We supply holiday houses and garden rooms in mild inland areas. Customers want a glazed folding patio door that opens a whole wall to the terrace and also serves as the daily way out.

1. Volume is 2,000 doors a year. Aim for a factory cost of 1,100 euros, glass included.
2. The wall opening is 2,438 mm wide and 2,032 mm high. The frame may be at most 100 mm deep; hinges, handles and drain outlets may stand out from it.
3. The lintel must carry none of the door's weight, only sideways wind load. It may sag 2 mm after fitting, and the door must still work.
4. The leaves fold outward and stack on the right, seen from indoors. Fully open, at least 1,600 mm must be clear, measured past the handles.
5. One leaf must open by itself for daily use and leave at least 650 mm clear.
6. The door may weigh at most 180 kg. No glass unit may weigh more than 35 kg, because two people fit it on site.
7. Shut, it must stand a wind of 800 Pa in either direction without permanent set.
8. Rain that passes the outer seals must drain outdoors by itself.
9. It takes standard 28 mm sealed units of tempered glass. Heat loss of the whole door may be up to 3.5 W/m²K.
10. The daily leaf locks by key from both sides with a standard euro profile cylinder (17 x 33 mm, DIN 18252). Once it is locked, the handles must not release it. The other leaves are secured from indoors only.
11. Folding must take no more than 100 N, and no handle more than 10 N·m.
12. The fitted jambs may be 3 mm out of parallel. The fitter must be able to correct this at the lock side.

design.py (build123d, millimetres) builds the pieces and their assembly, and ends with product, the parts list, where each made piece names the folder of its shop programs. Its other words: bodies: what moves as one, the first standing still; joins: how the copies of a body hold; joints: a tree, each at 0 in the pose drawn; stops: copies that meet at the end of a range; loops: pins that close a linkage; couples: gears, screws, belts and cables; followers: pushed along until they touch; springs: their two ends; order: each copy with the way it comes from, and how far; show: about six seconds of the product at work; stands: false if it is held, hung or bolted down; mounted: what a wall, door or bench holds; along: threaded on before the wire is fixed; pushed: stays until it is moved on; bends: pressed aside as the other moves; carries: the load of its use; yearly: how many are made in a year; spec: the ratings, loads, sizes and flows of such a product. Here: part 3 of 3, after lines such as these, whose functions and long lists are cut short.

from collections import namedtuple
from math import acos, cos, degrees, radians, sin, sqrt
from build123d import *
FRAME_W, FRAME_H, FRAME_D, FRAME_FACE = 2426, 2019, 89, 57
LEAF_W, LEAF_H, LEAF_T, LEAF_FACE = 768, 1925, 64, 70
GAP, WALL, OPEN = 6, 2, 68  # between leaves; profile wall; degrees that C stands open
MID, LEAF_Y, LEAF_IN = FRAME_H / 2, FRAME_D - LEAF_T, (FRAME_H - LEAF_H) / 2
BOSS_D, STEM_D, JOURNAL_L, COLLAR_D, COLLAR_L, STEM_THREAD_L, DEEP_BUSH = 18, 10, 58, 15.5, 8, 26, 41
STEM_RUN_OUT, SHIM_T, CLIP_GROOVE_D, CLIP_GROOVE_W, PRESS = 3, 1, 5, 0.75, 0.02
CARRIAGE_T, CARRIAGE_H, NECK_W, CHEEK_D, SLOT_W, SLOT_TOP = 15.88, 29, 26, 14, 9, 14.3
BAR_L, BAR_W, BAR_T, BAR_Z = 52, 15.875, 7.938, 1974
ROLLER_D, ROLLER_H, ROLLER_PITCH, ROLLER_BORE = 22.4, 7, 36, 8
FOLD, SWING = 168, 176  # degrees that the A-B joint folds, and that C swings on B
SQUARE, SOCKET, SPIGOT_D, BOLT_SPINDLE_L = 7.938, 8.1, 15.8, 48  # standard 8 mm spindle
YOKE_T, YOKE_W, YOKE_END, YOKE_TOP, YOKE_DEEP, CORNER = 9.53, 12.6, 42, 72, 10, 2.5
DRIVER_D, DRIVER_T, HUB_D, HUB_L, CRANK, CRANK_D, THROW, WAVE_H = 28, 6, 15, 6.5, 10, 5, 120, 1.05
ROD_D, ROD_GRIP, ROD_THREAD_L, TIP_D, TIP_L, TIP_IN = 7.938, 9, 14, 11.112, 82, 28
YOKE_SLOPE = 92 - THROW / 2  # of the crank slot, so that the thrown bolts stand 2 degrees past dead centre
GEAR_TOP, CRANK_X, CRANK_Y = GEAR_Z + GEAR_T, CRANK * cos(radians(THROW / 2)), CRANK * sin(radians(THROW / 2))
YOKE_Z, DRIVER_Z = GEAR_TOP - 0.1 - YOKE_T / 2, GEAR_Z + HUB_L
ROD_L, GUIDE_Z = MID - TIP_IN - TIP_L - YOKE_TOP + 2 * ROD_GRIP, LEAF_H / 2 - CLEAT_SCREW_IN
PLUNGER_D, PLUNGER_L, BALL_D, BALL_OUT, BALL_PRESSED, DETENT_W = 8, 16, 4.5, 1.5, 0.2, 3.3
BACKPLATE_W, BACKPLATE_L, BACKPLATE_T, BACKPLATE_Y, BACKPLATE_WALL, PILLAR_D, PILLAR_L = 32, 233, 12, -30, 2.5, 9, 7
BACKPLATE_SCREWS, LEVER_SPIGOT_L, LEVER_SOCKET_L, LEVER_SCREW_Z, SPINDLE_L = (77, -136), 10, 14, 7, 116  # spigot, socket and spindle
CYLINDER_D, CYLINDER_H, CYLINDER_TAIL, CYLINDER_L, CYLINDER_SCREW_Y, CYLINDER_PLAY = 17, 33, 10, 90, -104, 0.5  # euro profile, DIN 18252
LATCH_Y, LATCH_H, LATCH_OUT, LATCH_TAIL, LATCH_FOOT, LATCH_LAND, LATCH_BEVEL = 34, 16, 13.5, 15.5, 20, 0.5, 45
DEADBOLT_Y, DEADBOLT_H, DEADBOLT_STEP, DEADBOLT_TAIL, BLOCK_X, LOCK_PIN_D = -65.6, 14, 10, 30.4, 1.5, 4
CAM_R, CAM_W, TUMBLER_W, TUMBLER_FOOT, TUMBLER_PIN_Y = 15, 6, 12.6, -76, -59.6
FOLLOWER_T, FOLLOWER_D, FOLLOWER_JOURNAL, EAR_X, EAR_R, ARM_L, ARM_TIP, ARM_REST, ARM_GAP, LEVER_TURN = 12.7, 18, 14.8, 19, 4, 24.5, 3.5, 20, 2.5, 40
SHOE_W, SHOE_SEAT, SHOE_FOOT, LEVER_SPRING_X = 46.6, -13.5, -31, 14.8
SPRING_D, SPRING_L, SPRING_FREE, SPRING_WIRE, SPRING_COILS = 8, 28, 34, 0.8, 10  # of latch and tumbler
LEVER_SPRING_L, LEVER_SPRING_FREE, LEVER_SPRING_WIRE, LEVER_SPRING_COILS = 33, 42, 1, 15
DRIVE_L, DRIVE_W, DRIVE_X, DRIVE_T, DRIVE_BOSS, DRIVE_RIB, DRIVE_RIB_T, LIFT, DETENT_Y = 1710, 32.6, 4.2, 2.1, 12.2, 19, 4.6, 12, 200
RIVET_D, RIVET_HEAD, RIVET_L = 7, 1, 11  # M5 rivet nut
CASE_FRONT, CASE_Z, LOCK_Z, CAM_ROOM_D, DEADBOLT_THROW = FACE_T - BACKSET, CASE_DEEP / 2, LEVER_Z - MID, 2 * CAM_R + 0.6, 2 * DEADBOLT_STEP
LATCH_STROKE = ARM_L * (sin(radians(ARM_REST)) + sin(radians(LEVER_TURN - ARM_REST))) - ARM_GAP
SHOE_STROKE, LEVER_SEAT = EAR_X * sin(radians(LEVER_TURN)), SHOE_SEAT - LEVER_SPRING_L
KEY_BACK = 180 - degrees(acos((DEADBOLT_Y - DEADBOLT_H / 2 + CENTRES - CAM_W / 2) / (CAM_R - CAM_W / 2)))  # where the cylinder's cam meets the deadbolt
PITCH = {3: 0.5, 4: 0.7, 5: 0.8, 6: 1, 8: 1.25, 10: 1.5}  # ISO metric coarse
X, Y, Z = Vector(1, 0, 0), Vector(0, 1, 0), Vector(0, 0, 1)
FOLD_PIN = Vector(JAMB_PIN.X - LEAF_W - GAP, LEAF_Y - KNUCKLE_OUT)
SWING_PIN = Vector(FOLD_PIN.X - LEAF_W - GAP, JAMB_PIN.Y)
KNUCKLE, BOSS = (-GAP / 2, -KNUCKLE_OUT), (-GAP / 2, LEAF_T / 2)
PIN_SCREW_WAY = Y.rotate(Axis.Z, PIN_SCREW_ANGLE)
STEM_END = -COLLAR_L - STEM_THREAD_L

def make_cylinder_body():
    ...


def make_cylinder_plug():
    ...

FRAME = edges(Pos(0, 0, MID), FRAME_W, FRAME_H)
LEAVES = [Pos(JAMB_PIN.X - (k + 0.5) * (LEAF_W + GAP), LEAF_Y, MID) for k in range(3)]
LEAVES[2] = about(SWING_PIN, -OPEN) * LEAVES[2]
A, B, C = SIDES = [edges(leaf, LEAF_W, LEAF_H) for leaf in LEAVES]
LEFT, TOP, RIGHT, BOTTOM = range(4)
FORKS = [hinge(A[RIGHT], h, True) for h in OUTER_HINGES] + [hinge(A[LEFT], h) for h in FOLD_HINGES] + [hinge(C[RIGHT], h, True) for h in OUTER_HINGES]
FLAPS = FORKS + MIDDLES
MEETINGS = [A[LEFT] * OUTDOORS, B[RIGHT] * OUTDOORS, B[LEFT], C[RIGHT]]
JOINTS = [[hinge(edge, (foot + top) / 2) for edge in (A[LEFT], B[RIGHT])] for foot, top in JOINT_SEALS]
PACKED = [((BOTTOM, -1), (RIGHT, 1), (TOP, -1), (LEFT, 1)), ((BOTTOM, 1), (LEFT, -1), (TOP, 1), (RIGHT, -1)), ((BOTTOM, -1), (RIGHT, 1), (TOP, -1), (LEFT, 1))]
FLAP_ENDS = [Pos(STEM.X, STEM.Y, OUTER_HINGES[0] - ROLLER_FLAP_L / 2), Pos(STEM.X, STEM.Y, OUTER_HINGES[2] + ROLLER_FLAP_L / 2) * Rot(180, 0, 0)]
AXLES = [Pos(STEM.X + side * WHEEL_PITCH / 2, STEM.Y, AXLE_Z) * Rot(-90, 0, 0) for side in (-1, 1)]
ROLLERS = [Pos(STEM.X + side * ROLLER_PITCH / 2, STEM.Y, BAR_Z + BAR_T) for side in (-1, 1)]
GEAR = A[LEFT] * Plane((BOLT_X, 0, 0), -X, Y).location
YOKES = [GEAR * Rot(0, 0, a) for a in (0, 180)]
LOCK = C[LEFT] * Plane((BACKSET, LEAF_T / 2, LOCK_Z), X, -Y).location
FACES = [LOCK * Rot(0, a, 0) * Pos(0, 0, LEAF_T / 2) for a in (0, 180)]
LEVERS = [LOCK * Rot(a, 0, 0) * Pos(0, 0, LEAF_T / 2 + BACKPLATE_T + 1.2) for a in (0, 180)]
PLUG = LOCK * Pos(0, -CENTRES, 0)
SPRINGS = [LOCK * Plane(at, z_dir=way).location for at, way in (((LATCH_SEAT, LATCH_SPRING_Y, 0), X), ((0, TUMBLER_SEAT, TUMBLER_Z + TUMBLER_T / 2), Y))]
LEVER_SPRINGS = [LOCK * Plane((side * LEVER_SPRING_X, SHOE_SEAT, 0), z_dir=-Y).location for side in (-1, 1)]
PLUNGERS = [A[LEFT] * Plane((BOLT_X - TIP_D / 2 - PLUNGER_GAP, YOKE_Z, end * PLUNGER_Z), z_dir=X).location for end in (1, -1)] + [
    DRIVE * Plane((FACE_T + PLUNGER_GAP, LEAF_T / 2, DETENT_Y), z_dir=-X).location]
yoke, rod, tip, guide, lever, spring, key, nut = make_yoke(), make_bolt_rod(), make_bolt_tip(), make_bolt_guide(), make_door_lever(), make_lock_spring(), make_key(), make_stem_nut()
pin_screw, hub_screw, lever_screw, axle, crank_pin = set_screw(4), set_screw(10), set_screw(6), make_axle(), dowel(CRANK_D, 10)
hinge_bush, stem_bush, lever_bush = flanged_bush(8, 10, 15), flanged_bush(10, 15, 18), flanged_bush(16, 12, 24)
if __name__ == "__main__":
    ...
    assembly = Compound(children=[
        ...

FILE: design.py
        *[f * Pos(0, 0, BACKPLATE_T) * lever_bush for f in FACES],  # Lever bush
        *[place * lever for place in LEVERS],  # Door lever
        *[place * Pos(-SQUARE / 2 - 6, 0, LEVER_SCREW_Z) * Rot(0, -90, 0) * lever_screw for place in LEVERS],  # Lever screw
        LOCK * make_cylinder_body(),  # Cylinder body-1
        PLUG * make_cylinder_plug(),  # Cylinder plug-1
        *[PLUG * Rot(0, a, 0) * Pos(0, 0, CYLINDER_L / 2) * key for a in (0, 180)],  # Key
    ])

# ---- The product

def of(name, *numbers):
    return [f"{name}-{n}" for n in numbers or (1,)]


def lot(name, each, k=0):
    """The k-th set of so many copies."""
    return of(name, *range(k * each + 1, (k + 1) * each + 1))


def one(*names):
    return [f"{name}-1" for name in names]


def way(place, vector):
    return [round(v, 5) for v in (place * Pos(vector)).position - place.position]


def put(copies, place=None, *moves):
    """A step of assembly; the moves lead from the piece's seat outward, in the axes of place."""
    return {"put": copies, "path": [way(place, m) for m in moves]} if moves else {"put": copies}


def group(name, steps, place, *moves, **more):
    return [{"group": name, "steps": steps}, put(["@" + name], place, *moves) | more]


def flap_name(i):
    return f"Fork flap-{i + 1}" if i < 9 else f"Centre flap-{i - 8}" if i < 16 else f"Roller flap-{i - 15}"


def plate_name(i):
    """The three flaps on the jamb have none."""
    return f"Backing plate-{i + 1 if i < 9 else i - 2}"


def flap_copies(*flaps):
    copies = []
    for i in flaps:
        copies += [flap_name(i), plate_name(i), *lot("Hinge screw", 4, i)]
        copies += [pin_name(i), f"Pin screw-{i + 1}"] if i < 9 else lot("Hinge bush", 2, i - 9)
    return copies


def pin_name(i):
    return "Pull pin-1" if i == 4 else f"Hinge pin-{i + (i < 4)}"


def bush_steps(i):
    return [put([bush], FLAPS[i], side * 15 * Z) for bush, side in zip(lot("Hinge bush", 2, i - 9), (1, -1))] if i >= 9 else []


def flap_steps(flaps):
    place = FLAPS[flaps[0]]
    return [put([flap_name(i) for i in flaps], place, -40 * X), put([s for i in flaps for s in lot("Hinge screw", 4, i)], place, -40 * X),
            *[step for i in flaps for step in bush_steps(i)]]


def pin_steps(flaps):
    """The set screws are tightened with the leaf swung open."""
    return [*[put([pin_name(i)], Pos(), (-170 if i % 3 == 2 else 170) * Z) for i in flaps],
            put([f"Pin screw-{i + 1}" for i in flaps], FLAPS[flaps[0]], 5.3 * PIN_SCREW_WAY, -40 * Z)]


LEAF_STILES = [("Bolt stile-1", "Hinge stile-1"), ("Roller stile-1", "Fold stile-1"), ("Lock stile-1", "Hinge stile-2")]
LEAF_RAILS = [["Top rail-1", "Leaf rail-1"], ["Catch rail-1", "Leaf rail-2"], ["Catch rail-2", "Leaf rail-3"]]
LEAF_BARS = [(left, top, right, bottom) for (left, right), (top, bottom) in zip(LEAF_STILES, LEAF_RAILS)]
LEAF_FLAPS = [((0, 1, 2), (3, 4, 5)), ((12, 13, 14), (15, 16, 17)), ((6, 7, 8),)]
LEAF_SEALS = [(0,), (1, 2), (3,)]
INDOOR_SEALS = [[*of("End seal", k, k + 2), f"Lower seal-{k}", f"Upper seal-{k}"] for k in (1, 2)] + [[]]
LEAF_CATCHES = [[], ["Catch nut-1", "Catch magnet-1"], ["Catch nut-2", "Catch keeper-1"]]


def leaf_copies(k):
    return [*LEAF_STILES[k], *LEAF_RAILS[k], *lot("Leaf cleat", 4, k), *lot("Cleat screw", 8, k), *lot("Glass unit", 1, k), *lot("Packer", 4, k), *lot("Packer", 4, k + 3),
            *[c for name in ("Long gasket", "Short gasket") for j in (k, k + 3) for c in lot(name, 2, j)], *lot("Long bead", 2, k), *lot("Short bead", 2, k),
            *of("Meeting seal", *[i + 1 for i in LEAF_SEALS[k]]), *INDOOR_SEALS[k], *LEAF_CATCHES[k], *flap_copies(*sum(LEAF_FLAPS[k], ()))]


def leaf_steps(k):
    leaf, (left, right), cleats = LEAVES[k], LEAF_STILES[k], lot("Leaf cleat", 4, k)
    steps = [put([left]), put([cleats[0]], leaf, -120 * Z), put([cleats[1]], leaf, 120 * Z), put(LEAF_RAILS[k], leaf, 120 * X),
             *group(f"right stile {k + 1}", [put([right]), put([cleats[2]], leaf, 120 * Z), put([cleats[3]], leaf, -120 * Z)], leaf, 120 * X),
             *[put(lot("Cleat screw", 2, 4 * k + j), SIDES[k][j], -60 * X) for j in range(4)]]
    for flaps in LEAF_FLAPS[k]:
        steps += [put([plate_name(i) for i in flaps], FLAPS[flaps[0]], 22 * Y, -50 * X), *flap_steps([i for i in flaps if i < 16])]
    steps += [put([f"Meeting seal-{i + 1}"], MEETINGS[i], -30 * X) for i in LEAF_SEALS[k]] + [put([seal], JOINTS[0][k], -30 * X) for seal in INDOOR_SEALS[k]]
    return steps + [put([copy], leaf, 40 * Y) for copy in LEAF_CATCHES[k]]


def glazing_steps(k):
    """A leaf is glazed once it hangs. The last three packers go in beside the glass, toe and heel, as thick as it takes to square the leaf."""
    outer, inner = ([lot("Long gasket", 2, j), lot("Short gasket", 2, j)] for j in (k, k + 3))
    seat, *last = lot("Packer", 4, k + 3)
    return [*[put(copies, LEAVES[k], -80 * Y) for copies in outer],
            *[put([packer], SIDES[k][j], 10 * X, -80 * Y) for packer, (j, _) in zip(lot("Packer", 4, k), PACKED[k])],
            *[put(copies, LEAVES[k], -80 * Y) for copies in ([seat], lot("Glass unit", 1, k), last, *inner, lot("Long bead", 2, k), lot("Short bead", 2, k))]]


def bar_steps(name, k, slid):
    """A frame bar with what slides into it from the end."""
    return [put([name]), *[put([copy], FRAME[k], (FRAME_W + 50) * Z) for copy in slid]]


def jamb_steps(name, k, slid):
    return [*bar_steps(name, k, slid), put(lot("Frame cleat", 2, k), FRAME[k], -120 * Z), put(lot("Frame cleat", 2, k + 1), FRAME[k], 120 * Z)]


def stem_steps(k):
    """A roller flap with its bushes, and the stem that goes into it."""
    return [put([flap_name(16 + k)]), *bush_steps(16 + k), put(of("Deep bush", k + 1), FLAP_ENDS[k], -70 * Z), put(of("Stem bush", k + 1), FLAP_ENDS[k], -30 * Z),
            put(of("Stem", k + 1), FLAP_ENDS[k], -70 * Z), put(of("Stem nut", k + 1), FLAP_ENDS[k], -40 * Z)]


def wheel_steps(k):
    return [put(of("Wheel", k)), put(of("Inner ring", k) + of("Outer ring", k), WORLD, 20 * Y), put(of("Shim", 2 * k - 1), WORLD, -20 * Y), put(of("Shim", 2 * k), WORLD, 20 * Y)]


def plunger(k):
    return of("Plunger body", k) + of("Plunger ball", k)


WORLD = Pos()
BOLT_STEPS = [
    put(lot("Spacer", 2), WORLD, 20 * Y, -60 * X),
    *group("shoot bolts", [
        put(one("Gear case")), *[put(copies, GEAR, 30 * Z) for copies in (
            one("Stop pin"), of("Wave washer", 1), of("Wave washer", 2), one("Driver"), lot("Crank pin", 2), of("Yoke", 1), of("Yoke", 2), one("Gear cover"), lot("Gear screw", 4))],
        *[put(of(name, k), WORLD, out * end) for k, end in ((1, Z), (2, -Z)) for name, out in (("Bolt rod", 20), ("Bolt tip", 20), ("Bolt guide", 200))],
        *[put(plunger(k), WORLD, -30 * X) for k in (1, 2)]],
        WORLD, -80 * X, 18 * Z, 150 * Y, turn={"at": [GEAR.position.X, LEAF_Y + YOKE_Z, TIP_IN], "axis": [0, 1, 0], "angle": -12}),  # stood in the sill, and swung upright
    put(one("Rose"), WORLD, -30 * Y), put(lot("Rose screw", 2), WORLD, -60 * Y), put(lot("Guide screw", 2), WORLD, -60 * X),
    *group("bolt lever", [put(one("Bolt lever")), put(one("Bolt spindle"), WORLD, 30 * Y), put(of("Hub screw", 2), WORLD, -30 * X)], WORLD, -60 * Y),
    put(of("Hub screw", 1), WORLD, -50 * X), put(lot("Hinge pad", 3), WORLD, -30 * X)]
LOCK_STEPS = [
    put(one("Faceplate")), put(one("Drive bar"), LOCK, LEAF_H * Y), put(lot("Lock cam", 2), LOCK, -40 * X), put(plunger(3), LOCK, 30 * X),
    *group("lock case", [put(one("Lock case")), *[put([copy], LOCK, 30 * Z) for copy in (
        *one("Tumbler", "Tumbler pin", "Deadbolt", "Block pin", "Follower", "Drive pin", "Spring shoe", "Latch"), *lot("Lock spring", 2), *lot("Lever spring", 2), "Lock cover-1")],
        put(lot("Cover screw", 4), LOCK, 30 * Z)], LOCK, 60 * X),
    put(lot("Lock screw", 2), LOCK, -40 * X)]
order = [
    *jamb_steps("Hinge jamb-1", RIGHT, ["Jamb seal-1"]), *flap_steps((9, 10, 11)),
    *group("sill", bar_steps("Sill-1", BOTTOM, ["Running rail-1", "Long seal-1"]), WORLD, -120 * X),
    *group("head", bar_steps("Head-1", TOP, ["Long seal-2"]), WORLD, -120 * X), put(one("Buffer"), WORLD, -50 * Z), put(one("Buffer pin"), WORLD, 60 * Y),
    *group("lock jamb", jamb_steps("Lock jamb-1", LEFT, []), WORLD, -120 * X), *[put(lot("Frame screw", 4, k), FRAME[k], -30 * X) for k in range(4)],
    put(one("Head seal"), WORLD, -40 * Z), put(lot("Jamb packer", 8), WORLD, 40 * X),
    *group("lock strip", bar_steps("Lock strip-1", LEFT, ["Strip seal-1"]), WORLD, 50 * X), put(lot("Strip screw", 8), WORLD, 40 * X),
    put(lot("Corner pad", 2), WORLD, 80 * Y), put(one("Keep") + lot("Cam keep", 2), WORLD, 30 * X), put(lot("Keep screw", 6), WORLD, 30 * X), put(lot("Drain cover", 2), WORLD, 20 * Y),
    *group("leaf A", leaf_steps(0), WORLD, -20 * X, 150 * Y), *pin_steps((0, 1, 2)), *BOLT_STEPS,
    *group("leaf B", leaf_steps(1), WORLD, -20 * X, 150 * Y), put(one("Pull"), WORLD, -40 * Y), *pin_steps((3, 4, 5)),
    *group("carriage", [
        *stem_steps(0), put(one("Carriage"), WORLD, -30 * Z), put(of("Side pad", 1), WORLD, -20 * Y), put(of("Side pad", 2), WORLD, 20 * Y),
        *[step for k in (1, 2) for step in group(f"wheel {k}", wheel_steps(k), WORLD, -40 * Z)],
        put(lot("Axle", 2), WORLD, -30 * Y), put(lot("Axle clip", 2), WORLD, 12 * Z)], WORLD, -80 * X, 50 * Z, 120 * Y),
    put(lot("Hinge screw", 4, 16), WORLD, -50 * X),
    *group("top guide", [*stem_steps(1), put(one("Guide bar"), WORLD, 30 * Z), put(lot("Guide roller", 2), WORLD, 30 * Z), put(lot("Roller axle", 2), WORLD, 30 * Z)],
           WORLD, -80 * X, -50 * Z, 120 * Y),
    put(lot("Hinge screw", 4, 17), WORLD, -50 * X),
    *group("leaf C", leaf_steps(2), LEAVES[2], -150 * X), *pin_steps((6, 7, 8)), *[step for k in range(3) for step in glazing_steps(k)],
    *group("lock", LOCK_STEPS, LOCK, -100 * X), put(lot("Faceplate screw", 16), LOCK, -60 * X),
    put(one("Cylinder body", "Cylinder plug"), LOCK, 120 * Z), put(one("Cylinder screw"), LOCK, -60 * X), put(one("Spindle"), LOCK, 140 * Z),
    put(one("Outer backplate"), LOCK, -50 * Z), *[put(copies, LOCK, 100 * Z) for copies in (lot("Backplate spacer", 2), one("Inner backplate"), lot("Backplate screw", 2))],
    *[put(of(name, k + 1), FACES[k], 50 * Z) for k in range(2) for name in ("Lever bush", "Door lever", "Key")], put(lot("Lever screw", 2), LOCK, -30 * X)]

PROFILE, STAINLESS, CASTING, EPDM = "aluminium 6063-T6", "stainless steel 304", "aluminium A356", "rubber EPDM"
ANODISED, POWDER = "#2a2a2b anodised aluminium", "#262627 paint"
MADE = [
    (PROFILE, ANODISED, "Sill, Head, Lock jamb, Hinge jamb, Lock strip, Bolt stile, Fold stile, Roller stile, Lock stile, Hinge stile, Leaf rail, Top rail, Catch rail, "
                        "Long bead, Short bead, Fork flap, Centre flap, Roller flap, Bolt guide, Faceplate, Drive bar"),
    (PROFILE, "aluminium", "Frame cleat, Leaf cleat, Backing plate"),
    ("aluminium 6061-T6", ANODISED, "Gear case, Lock case"),
    (EPDM, "black rubber", "Long seal, Jamb seal, Strip seal, Head seal, Meeting seal, End seal, Lower seal, Upper seal, Long gasket, Short gasket, Buffer"),
    ("foam", "black foam", "Corner pad, Hinge pad"),
    (STAINLESS, "stainless steel", "Running rail, Keep, Cam keep, Hinge pin, Pull pin, Carriage, Guide bar, Gear cover, Yoke, Bolt rod, "
                                   "Lock cover, Follower, Spring shoe, Tumbler, Lock spring, Lever spring"),
    ("stainless steel 420", "stainless steel", "Stem, Latch, Deadbolt"), ("alloy steel 42CrMo4", "zinc steel", "Spindle, Bolt spindle"),
    ("stainless steel 303", "stainless steel", "Wheel, Axle, Roller axle, Driver, Bolt tip"),
    (CASTING, POWDER, "Pull, Door lever, Bolt lever, Rose"),
    ("aluminium A380", POWDER, "Inner backplate, Outer backplate"),
    ("acetal (POM)", "black plastic", "Guide roller, Side pad"), ("TPE", "black plastic", "Drain cover"), ("PVC", "grey plastic", "Packer, Jamb packer")]
SCREWS = {"ISO7380 M5x12": "Frame screw, Strip screw, Keep screw", "ISO7380 M5x16": "Hinge screw", "ISO7380 M5x45": "Guide screw", "ISO7380 M4x8": "Cover screw",
          "ISO10642 M3x8": "Gear screw", "ISO10642 M5x12": "Cleat screw", "ISO10642 M5x16": "Lock screw", "ISO10642 M5x35": "Cylinder screw",
          "ISO10642 M5x40": "Rose screw", "ISO10642 M5x80": "Backplate screw", "TAPPING 4.2x13": "Faceplate screw", "ISO4026 M4x4": "Pin screw",
          "ISO4026 M4x6": "Lever screw", "ISO4026 M4x10": "Hub screw", "ISO4035 M10": "Stem nut", "DIN6799 5": "Axle clip",
          "ISO2338 4x8": "Tumbler pin", "BEARING 626": "Inner ring, Outer ring"}
BUSH = {"material": "filled pa6 with solid lubricant", "finish": "dark grey plastic"}
DOWEL = {"material": "hardened stainless steel", "finish": "ground steel"}
CATCH = {"material": "stainless steel 430", "finish": POWDER, "grams": 95, "threads": [{"male": True, "d": 5, "pitch": 0.8, "from": [0, 0, RIVET_HEAD], "to": [0, 0, -10]}]}
SPRING_PIN = {"material": "stainless spring steel 301", "finish": "stainless steel"}
PLUNGER = {"bought": "ball plunger M8 x 16, slot, stainless, 15 to 30 N", "finish": "stainless steel"}
CYLINDER = {"bought": "euro profile double cylinder 45/45", "material": "brass", "finish": "nickel"}
pieces = {name: {"folder": name.lower().replace(" ", "_"), "material": material, "finish": finish} for material, finish, names in MADE for name in names.split(", ")}
pieces |= {name: {"bought": size, "material": STAINLESS, "finish": "stainless steel"} for size, names in SCREWS.items() for name in names.split(", ")}
pieces |= {
    "Glass unit": {"bought": "sealed unit 630 x 1787, tempered 5-18-5, low-E, argon", "material": "glass", "finish": "clear", "grams": 28750},
    "Hinge bush": {"bought": "flanged plain bush 8 x 10 x 10, flange 15, plastic", **BUSH, "grams": 0.55},
    "Stem bush": {"bought": "flanged plain bush 10 x 12 x 15, flange 18, plastic", **BUSH, "grams": 0.96},
    "Lever bush": {"bought": "flanged plain bush 16 x 18 x 12, flange 24, plastic", **BUSH, "grams": 1.22},
    "Deep bush": {"bought": "wrapped composite bush 10 x 12 x 15", "material": "mild steel strip with sintered bronze and PTFE lining", "finish": "tin-plated steel", "grams": 3.89},
    "Spacer": {"bought": "aluminium round spacer M5 x 18, plain, outside 10", "material": "aluminium", "finish": "plain aluminium", "grams": 2.75},
    "Backplate spacer": {"bought": "aluminium round spacer M5 x 50, plain, outside 8", "material": "aluminium", "finish": "plain aluminium", "grams": 3.8},
    "Catch nut": {"bought": "blind rivet nut M5, flat head, knurled, for a 7 mm hole", "material": STAINLESS, "finish": "stainless steel", "grams": 2.1,
                  "threads": [{"male": False, "d": 5, "pitch": 0.8, "from": [0, 0, RIVET_HEAD], "to": [0, 0, -RIVET_L]}]},
    "Wave washer": {"bought": "wave spring washer for bearing 626, 18.6 x 15.3 x 0.25, 25 N", "material": "stainless spring steel 301", "finish": "bright steel", "grams": 0.17, "flexible": True},
    "Crank pin": {"bought": "hardened dowel pin 5 m6 x 10, stainless, ISO 8734", **DOWEL, "grams": 1.5},
    "Stop pin": {"bought": "hardened dowel pin 4 m6 x 12, stainless, ISO 8734", **DOWEL, "grams": 1.18},
    "Drive pin": {"bought": "hardened dowel pin 4 m6 x 16, stainless, ISO 8734", **DOWEL, "grams": 1.57},
    "Buffer pin": {"bought": "slotted spring pin ISO 8752 6 x 30, heavy duty, stainless", **SPRING_PIN, "grams": 4},
    "Block pin": {"bought": "slotted spring pin ISO 8752 4 x 12, heavy duty, stainless", **SPRING_PIN, "grams": 0.7},
    "Lock cam": {"bought": "shoulder screw 8 x 16, M6, ISO 7379, stainless", "material": STAINLESS, "finish": "stainless steel", "grams": 13.5},
    "Plunger body": {**PLUNGER, "material": "stainless steel 303", "grams": 4.8},
    "Plunger ball": {**PLUNGER, "material": "hardened stainless steel", "grams": 0.37},
    "Shim": {"bought": "shim ring 6 x 10 x 1, stainless", "material": STAINLESS, "finish": "stainless steel", "grams": 0.4},
    "Catch magnet": {"bought": "magnetic catch for folding doors, magnet 30 x 22 on an M5 stud, 120 N", **CATCH},
    "Catch keeper": {"bought": "magnetic catch for folding doors, keeper 30 x 22 on an M5 stud", **CATCH},
    "Cylinder body": {**CYLINDER, "grams": 190, "threads": [{"male": False, "d": 5, "pitch": 0.8, "from": [-5, CYLINDER_SCREW_Y, 0], "to": [5, CYLINDER_SCREW_Y, 0]}]},
    "Cylinder plug": {**CYLINDER, "grams": 90},
    "Key": {"bought": "key of the euro profile cylinder", "material": "nickel silver", "finish": "dark nickel", "grams": 12}}
pieces["Inner ring"]["material"] = pieces["Outer ring"]["material"] = "hardened stainless steel 440C"
pieces["Axle clip"]["material"] = "stainless spring steel 301"


def thread(male, d, start, end):
    return {"male": male, "d": d, "pitch": PITCH[d], "from": start, "to": end}


for name, threads in {
        "Stem": [thread(True, STEM_D, [0, 0, STEM_END], [0, 0, -COLLAR_L - STEM_RUN_OUT])],
        "Carriage": [thread(False, STEM_D, [0, SLOT_TOP, CARRIAGE_T / 2], [0, CARRIAGE_H, CARRIAGE_T / 2])],
        "Guide bar": [thread(False, STEM_D, [0, 0, 0], [BAR_T, 0, 0])],
        "Bolt rod": [thread(True, 6, [0, 0, 0], [0, 0, ROD_THREAD_L]), thread(True, 6, [0, 0, ROD_L - ROD_THREAD_L], [0, 0, ROD_L])],
        "Yoke": [thread(False, 6, [0, YOKE_TOP, YOKE_T / 2], [0, YOKE_TOP - ROD_GRIP - 4, YOKE_T / 2])],
        "Lock cam": [thread(True, 6, [0, 0, -2.6], [0, 0, -11])], "Plunger body": [thread(True, PLUNGER_D, [0, 0, -PLUNGER_L], [0, 0, 0])],
        "Bolt tip": [thread(False, 6, [0, 0, 0], [0, 0, ROD_GRIP + 4])]}.items():
    pieces[name]["threads"] = threads


def joint(name, kind, on, moves, place, axis, **more):
    return {"name": name, "type": kind, "on": on, "moves": moves, "at": list(place.position), "axis": way(place, axis), **more}


STACKED = {"swing": SWING - OPEN, "bolt lever": THROW}
product = {
    "name": "Bifold patio door", "yearly": 2000, "pieces": pieces, "stands": False, "mounted": one("Sill", "Head", "Lock jamb", "Hinge jamb"),

    "bodies": {
        "frame": one("Sill"),
        "leaf A": leaf_copies(0) + one("Gear case", "Gear cover", "Stop pin", "Rose") + lot("Gear screw", 4) + lot("Hinge pad", 3) + [
            c for name in ("Wave washer", "Bolt guide", "Guide screw", "Plunger body", "Spacer", "Rose screw") for c in lot(name, 2)],
        "leaf B": leaf_copies(1) + lot("Stem bush", 2) + lot("Deep bush", 2),
        "leaf C": leaf_copies(2) + one("Lock case", "Lock cover", "Faceplate", "Cylinder screw", "Cylinder body", "Inner backplate", "Outer backplate")
        + lot("Cover screw", 4) + lot("Faceplate screw", 16) + [
            c for name in ("Lock spring", "Lever spring", "Lock screw", "Backplate spacer", "Backplate screw", "Lever bush") for c in lot(name, 2)],
        "carriage": one("Carriage", "Stem", "Stem nut") + lot("Axle", 2) + lot("Axle clip", 2) + lot("Shim", 4) + lot("Inner ring", 2) + lot("Side pad", 2),
        "guide": ["Guide bar-1", "Stem-2", "Stem nut-2"] + lot("Roller axle", 2),
        **{f"wheel {k}": of("Wheel", k) + of("Outer ring", k) for k in (1, 2)},
        **{f"roller {k}": of("Guide roller", k) for k in (1, 2)},
        "pull": one("Pull"),
        "driver": one("Bolt lever", "Bolt spindle", "Driver") + lot("Crank pin", 2) + lot("Hub screw", 2),
        **{f"bolt {k}": of("Yoke", k) + of("Bolt rod", k) + of("Bolt tip", k) for k in (1, 2)},
        "levers": one("Spindle", "Follower", "Drive pin") + lot("Door lever", 2) + lot("Lever screw", 2), "shoe": one("Spring shoe"),
        "drive bar": ["Drive bar-1", "Plunger body-3"] + lot("Lock cam", 2), **{f"ball {k}": of("Plunger ball", k) for k in (1, 2, 3)},
        "latch": one("Latch"), "deadbolt": one("Deadbolt", "Block pin"), "tumbler": one("Tumbler", "Tumbler pin"), "plug": one("Cylinder plug"),
        **{f"key {k}": of("Key", k) for k in (1, 2)}},
    "joins": [
        *[[bush, flap_name(i), "press"] for i in range(9, 18) for bush in lot("Hinge bush", 2, i - 9)],
        *[[f"{a}-{k}", f"{b}-{k}" if b[-1] != "1" else b, "press"] for k in (1, 2) for a, b in (
            ("Stem bush", "Roller flap"), ("Deep bush", "Roller flap"), ("Outer ring", "Wheel"), ("Axle", "Carriage-1"), ("Side pad", "Carriage-1"),
            ("Roller axle", "Guide bar-1"), ("Crank pin", "Driver-1"))],
        *[[f"Axle clip-{k}", f"Axle-{k}", "snap"] for k in (1, 2)], *[[cover, "Sill-1", "snap"] for cover in lot("Drain cover", 2)],
        *[[f"Catch nut-{k}", f"Catch rail-{k}", "crimp"] for k in (1, 2)],
        ["Lever bush-1", "Inner backplate-1", "press"], ["Lever bush-2", "Outer backplate-1", "press"], ["Tumbler pin-1", "Tumbler-1", "press"],
        ["Stop pin-1", "Gear case-1", "press"], ["Buffer pin-1", "Head-1", "press"], ["Drive pin-1", "Follower-1", "press"], ["Block pin-1", "Deadbolt-1", "press"],
        *[[cleat, LEAF_BARS[k][i], "glue"] for k in range(3) for j, cleat in enumerate(lot("Leaf cleat", 4, k)) for i in (j, j - 1)], ["Head seal-1", "Head-1", "snap"],
        *[[f"Long bead-{i + 1}", stile, "snap"] for i, stile in enumerate(sum(LEAF_STILES, ()))],
        *[[f"Short bead-{i + 1}", rail, "snap"] for i, rail in enumerate(sum(LEAF_RAILS, []))],
        *[[f"Meeting seal-{i + 1}", stile, "snap"] for i, stile in enumerate(("Bolt stile-1", "Fold stile-1", "Roller stile-1", "Hinge stile-2"))],
        *[[seal, stile, "snap"] for seals, stile in zip(INDOOR_SEALS, ("Bolt stile-1", "Fold stile-1")) for seal in seals],
        *[[f"Corner pad-{k}", f"Long seal-{k}", "glue"] for k in (1, 2)], *[[f"Hinge pad-{k + 1}", flap_name(3 + k), "glue"] for k in range(3)],
        *[[packer, LEAF_BARS[k][j], "glue"] for k in range(3) for packer, (j, _) in zip(lot("Packer", 4, k), PACKED[k])],
        *[[upper, lower, "glue"] for upper, lower in zip(lot("Packer", 12, 1), lot("Packer", 12))]],
    "joints": [
        joint("jamb", "hinge", "frame", "leaf A", FORKS[1] * Pos(*KNUCKLE), -Z * FORKS[1].z_axis.direction.Z),
        joint("fold", "hinge", "leaf A", "leaf B", Pos(FOLD_PIN.X, FOLD_PIN.Y, MID), Z, range=[0, FOLD], after=STACKED),
        joint("swing", "hinge", "leaf B", "leaf C", Pos(SWING_PIN.X, SWING_PIN.Y, MID), -Z, range=[-OPEN, SWING - OPEN], after={"door lever": LEVER_TURN}),
        joint("carriage", "slide", "frame", "carriage", FLAP_ENDS[0], X),
        joint("guide", "hinge", "leaf B", "guide", FLAP_ENDS[1], Z),
        *[joint(f"wheel {k + 1}", "hinge", "carriage", f"wheel {k + 1}", AXLES[k], Z) for k in range(2)],
        *[joint(f"roller {k + 1}", "hinge", "guide", f"roller {k + 1}", ROLLERS[k], Z) for k in range(2)],
        joint("pull", "hinge", "leaf A", "pull", FORKS[4] * Pos(*KNUCKLE), -Z, range=[-3.5, 183.5], holds_by="hand"),
        joint("bolt lever", "hinge", "leaf A", "driver", GEAR, -Z, range=[0, THROW], holds_by=["Wave washer-2", "Driver-1"]),
        *[joint(f"bolt {k + 1}", "slide", "leaf A", f"bolt {k + 1}", YOKES[k] * Pos(0, YOKE_TOP, YOKE_Z), -Y) for k in range(2)],
        joint("door lever", "hinge", "leaf C", "levers", LOCK, -Z, range=[-LEVER_TURN, LEVER_TURN], holds_by="hand"),
        joint("shoe", "slide", "leaf C", "shoe", LOCK * Pos(0, SHOE_SEAT, 0), -Y, range=[0, SHOE_STROKE]),
        joint("drive bar", "slide", "leaf C", "drive bar", LOCK * Pos(CASE_FRONT, 0, 0), -Y, range=[0, LIFT], holds_by=["Plunger ball-3", "Faceplate-1"]),
        *[joint(f"ball {k + 1}", "slide", on, f"ball {k + 1}", PLUNGERS[k], -Z, range=[-BALL_PRESSED, BALL_OUT - BALL_PRESSED])
          for k, on in enumerate(("leaf A", "leaf A", "drive bar"))],
        joint("latch", "slide", "leaf C", "latch", LOCK * Pos(0, LATCH_Y, 0), X, range=[0, LATCH_STROKE]),
        joint("key", "hinge", "leaf C", "plug", PLUG, Z, range=[-KEY_BACK, 720 + KEY_BACK], after={"door lever": -LEVER_TURN}),
        joint("deadbolt", "slide", "leaf C", "deadbolt", LOCK * Pos(0, DEADBOLT_Y, 0), -X, range=[0, DEADBOLT_THROW]),
        joint("tumbler", "slide", "leaf C", "tumbler", LOCK * Pos(0, TUMBLER_PIN_Y, 0), Y, range=[0, 6.1]),
        *[joint(f"key {k + 1}", "slide", "plug", f"key {k + 1}", PLUG, (Z, -Z)[k], range=[0, 30], comes_out=True) for k in range(2)]],
    "stops": [{"joint": "fold", "at": FOLD, "between": ["Guide roller-2", "Buffer-1"]},
              {"joint": "swing", "at": -OPEN, "between": ["Lock stile-1", "Strip seal-1"]},
              {"joint": "swing", "at": SWING - OPEN, "between": ["Catch keeper-1", "Catch magnet-1"]},  # its face swivels, and it also holds C there
              *[{"joint": "bolt lever", "at": at, "between": ["Driver-1", "Stop pin-1"]} for at in (0, THROW)],
              *[{"joint": "door lever", "at": at, "between": ["Follower-1", "Spring shoe-1"]} for at in (-LEVER_TURN, LEVER_TURN)],  # the shoe is then down on the case
              *[{"joint": "key", "at": at, "between": ["Cylinder plug-1", "Deadbolt-1"]} for at in (-KEY_BACK, 720 + KEY_BACK)]],
    "loops": [{"between": ["leaf B", "carriage"], "at": list(FLAP_ENDS[0].position), "axis": [0, 0, 1]},
              *[{"between": ["frame", f"roller {k + 1}"], "type": "slot", "at": list((ROLLERS[k] * Pos(0, 0, ROLLER_H / 2)).position),
                 "axis": [0, 0, 1], "along": [1, 0, 0]} for k in range(2)],
              *[{"between": [f"bolt {k + 1}", "driver"], "type": "slot", "at": list((YOKES[k] * Pos(CRANK_X, CRANK_Y, YOKE_Z - 3)).position),
                 "axis": [0, 1, 0], "along": way(YOKES[k], X.rotate(Axis.Z, -YOKE_SLOPE))} for k in range(2)]],
    "couples": [{"follows": f"wheel {k}", "drive": "carriage", "between": [f"Wheel-{k}", "Running rail-1"], "friction": True} for k in (1, 2)],
    "followers": [{"joint": "latch", "between": ["Latch-1", "Follower-1"], "toward": -1}, {"joint": "tumbler", "between": ["Tumbler-1", "Cylinder plug-1"], "toward": -1},
                  {"joint": "shoe", "between": ["Spring shoe-1", "Follower-1"], "toward": -1},
                  {"joint": "deadbolt", "between": ["Deadbolt-1", "Cylinder plug-1"], "pushed": True}, {"joint": "drive bar", "between": ["Drive bar-1", "Drive pin-1"], "pushed": True},
                  *[{"joint": f"ball {k}", "between": [f"Plunger ball-{k}", seat], "toward": -1} for k, seat in enumerate(("Bolt tip-1", "Bolt tip-2", "Faceplate-1"), 1)]],
    "springs": [{"copy": f"{name}-{k + 1}", "from": [bodies[k], list(places[k].position)], "to": ["leaf C", list((places[k] * Pos(0, 0, length)).position)]}
                for name, bodies, places, length in (("Lock spring", ("latch", "tumbler"), SPRINGS, SPRING_L), ("Lever spring", ("shoe", "shoe"), LEVER_SPRINGS, LEVER_SPRING_L))
                for k in range(2)],
    "bends": [["Head seal-1", "Bolt tip-1"]],
    "order": order,
    # wind of 800 Pa on the shut leaves A and B, and the half of C's that its hinges pass on
    "carries": [{"on": [copy], "newtons": newtons, "way": [0, 1, 0]} for copy, newtons in (("Glass unit-1", 1180), ("Glass unit-2", 1180), ("Roller stile-1", 590))],
    "show": [{"move": move, "seconds": seconds} for move, seconds in (
        ({"door lever": LEVER_TURN}, 0.3), ({"swing": -OPEN}, 0.8), ({"door lever": -LEVER_TURN}, 0.4), ({"key": 720}, 0.6), ({"key": 0}, 0.6), ({"door lever": LEVER_TURN}, 0.4),
        ({"swing": SWING - OPEN}, 1.3), ({"door lever": 0, "bolt lever": THROW}, 0.4), ({"fold": FOLD}, 2))],
    "spec": {"use": "outdoor", "size": [FRAME_W, None, FRAME_H], "grams": 155000,
             "work": [{"drive": "door lever", "by": "hand", "out": "latch", "travel": 13}, {"drive": "door lever", "by": "hand", "out": "drive bar", "travel": 11, "newtons": 100},
                      {"drive": "bolt lever", "by": "hand", "out": "bolt 1", "travel": 17, "newtons": 100}],
             "loads": [{"joint": "door lever", "newton_metres": 10}, {"joint": "bolt lever", "newton_metres": 10}]}}
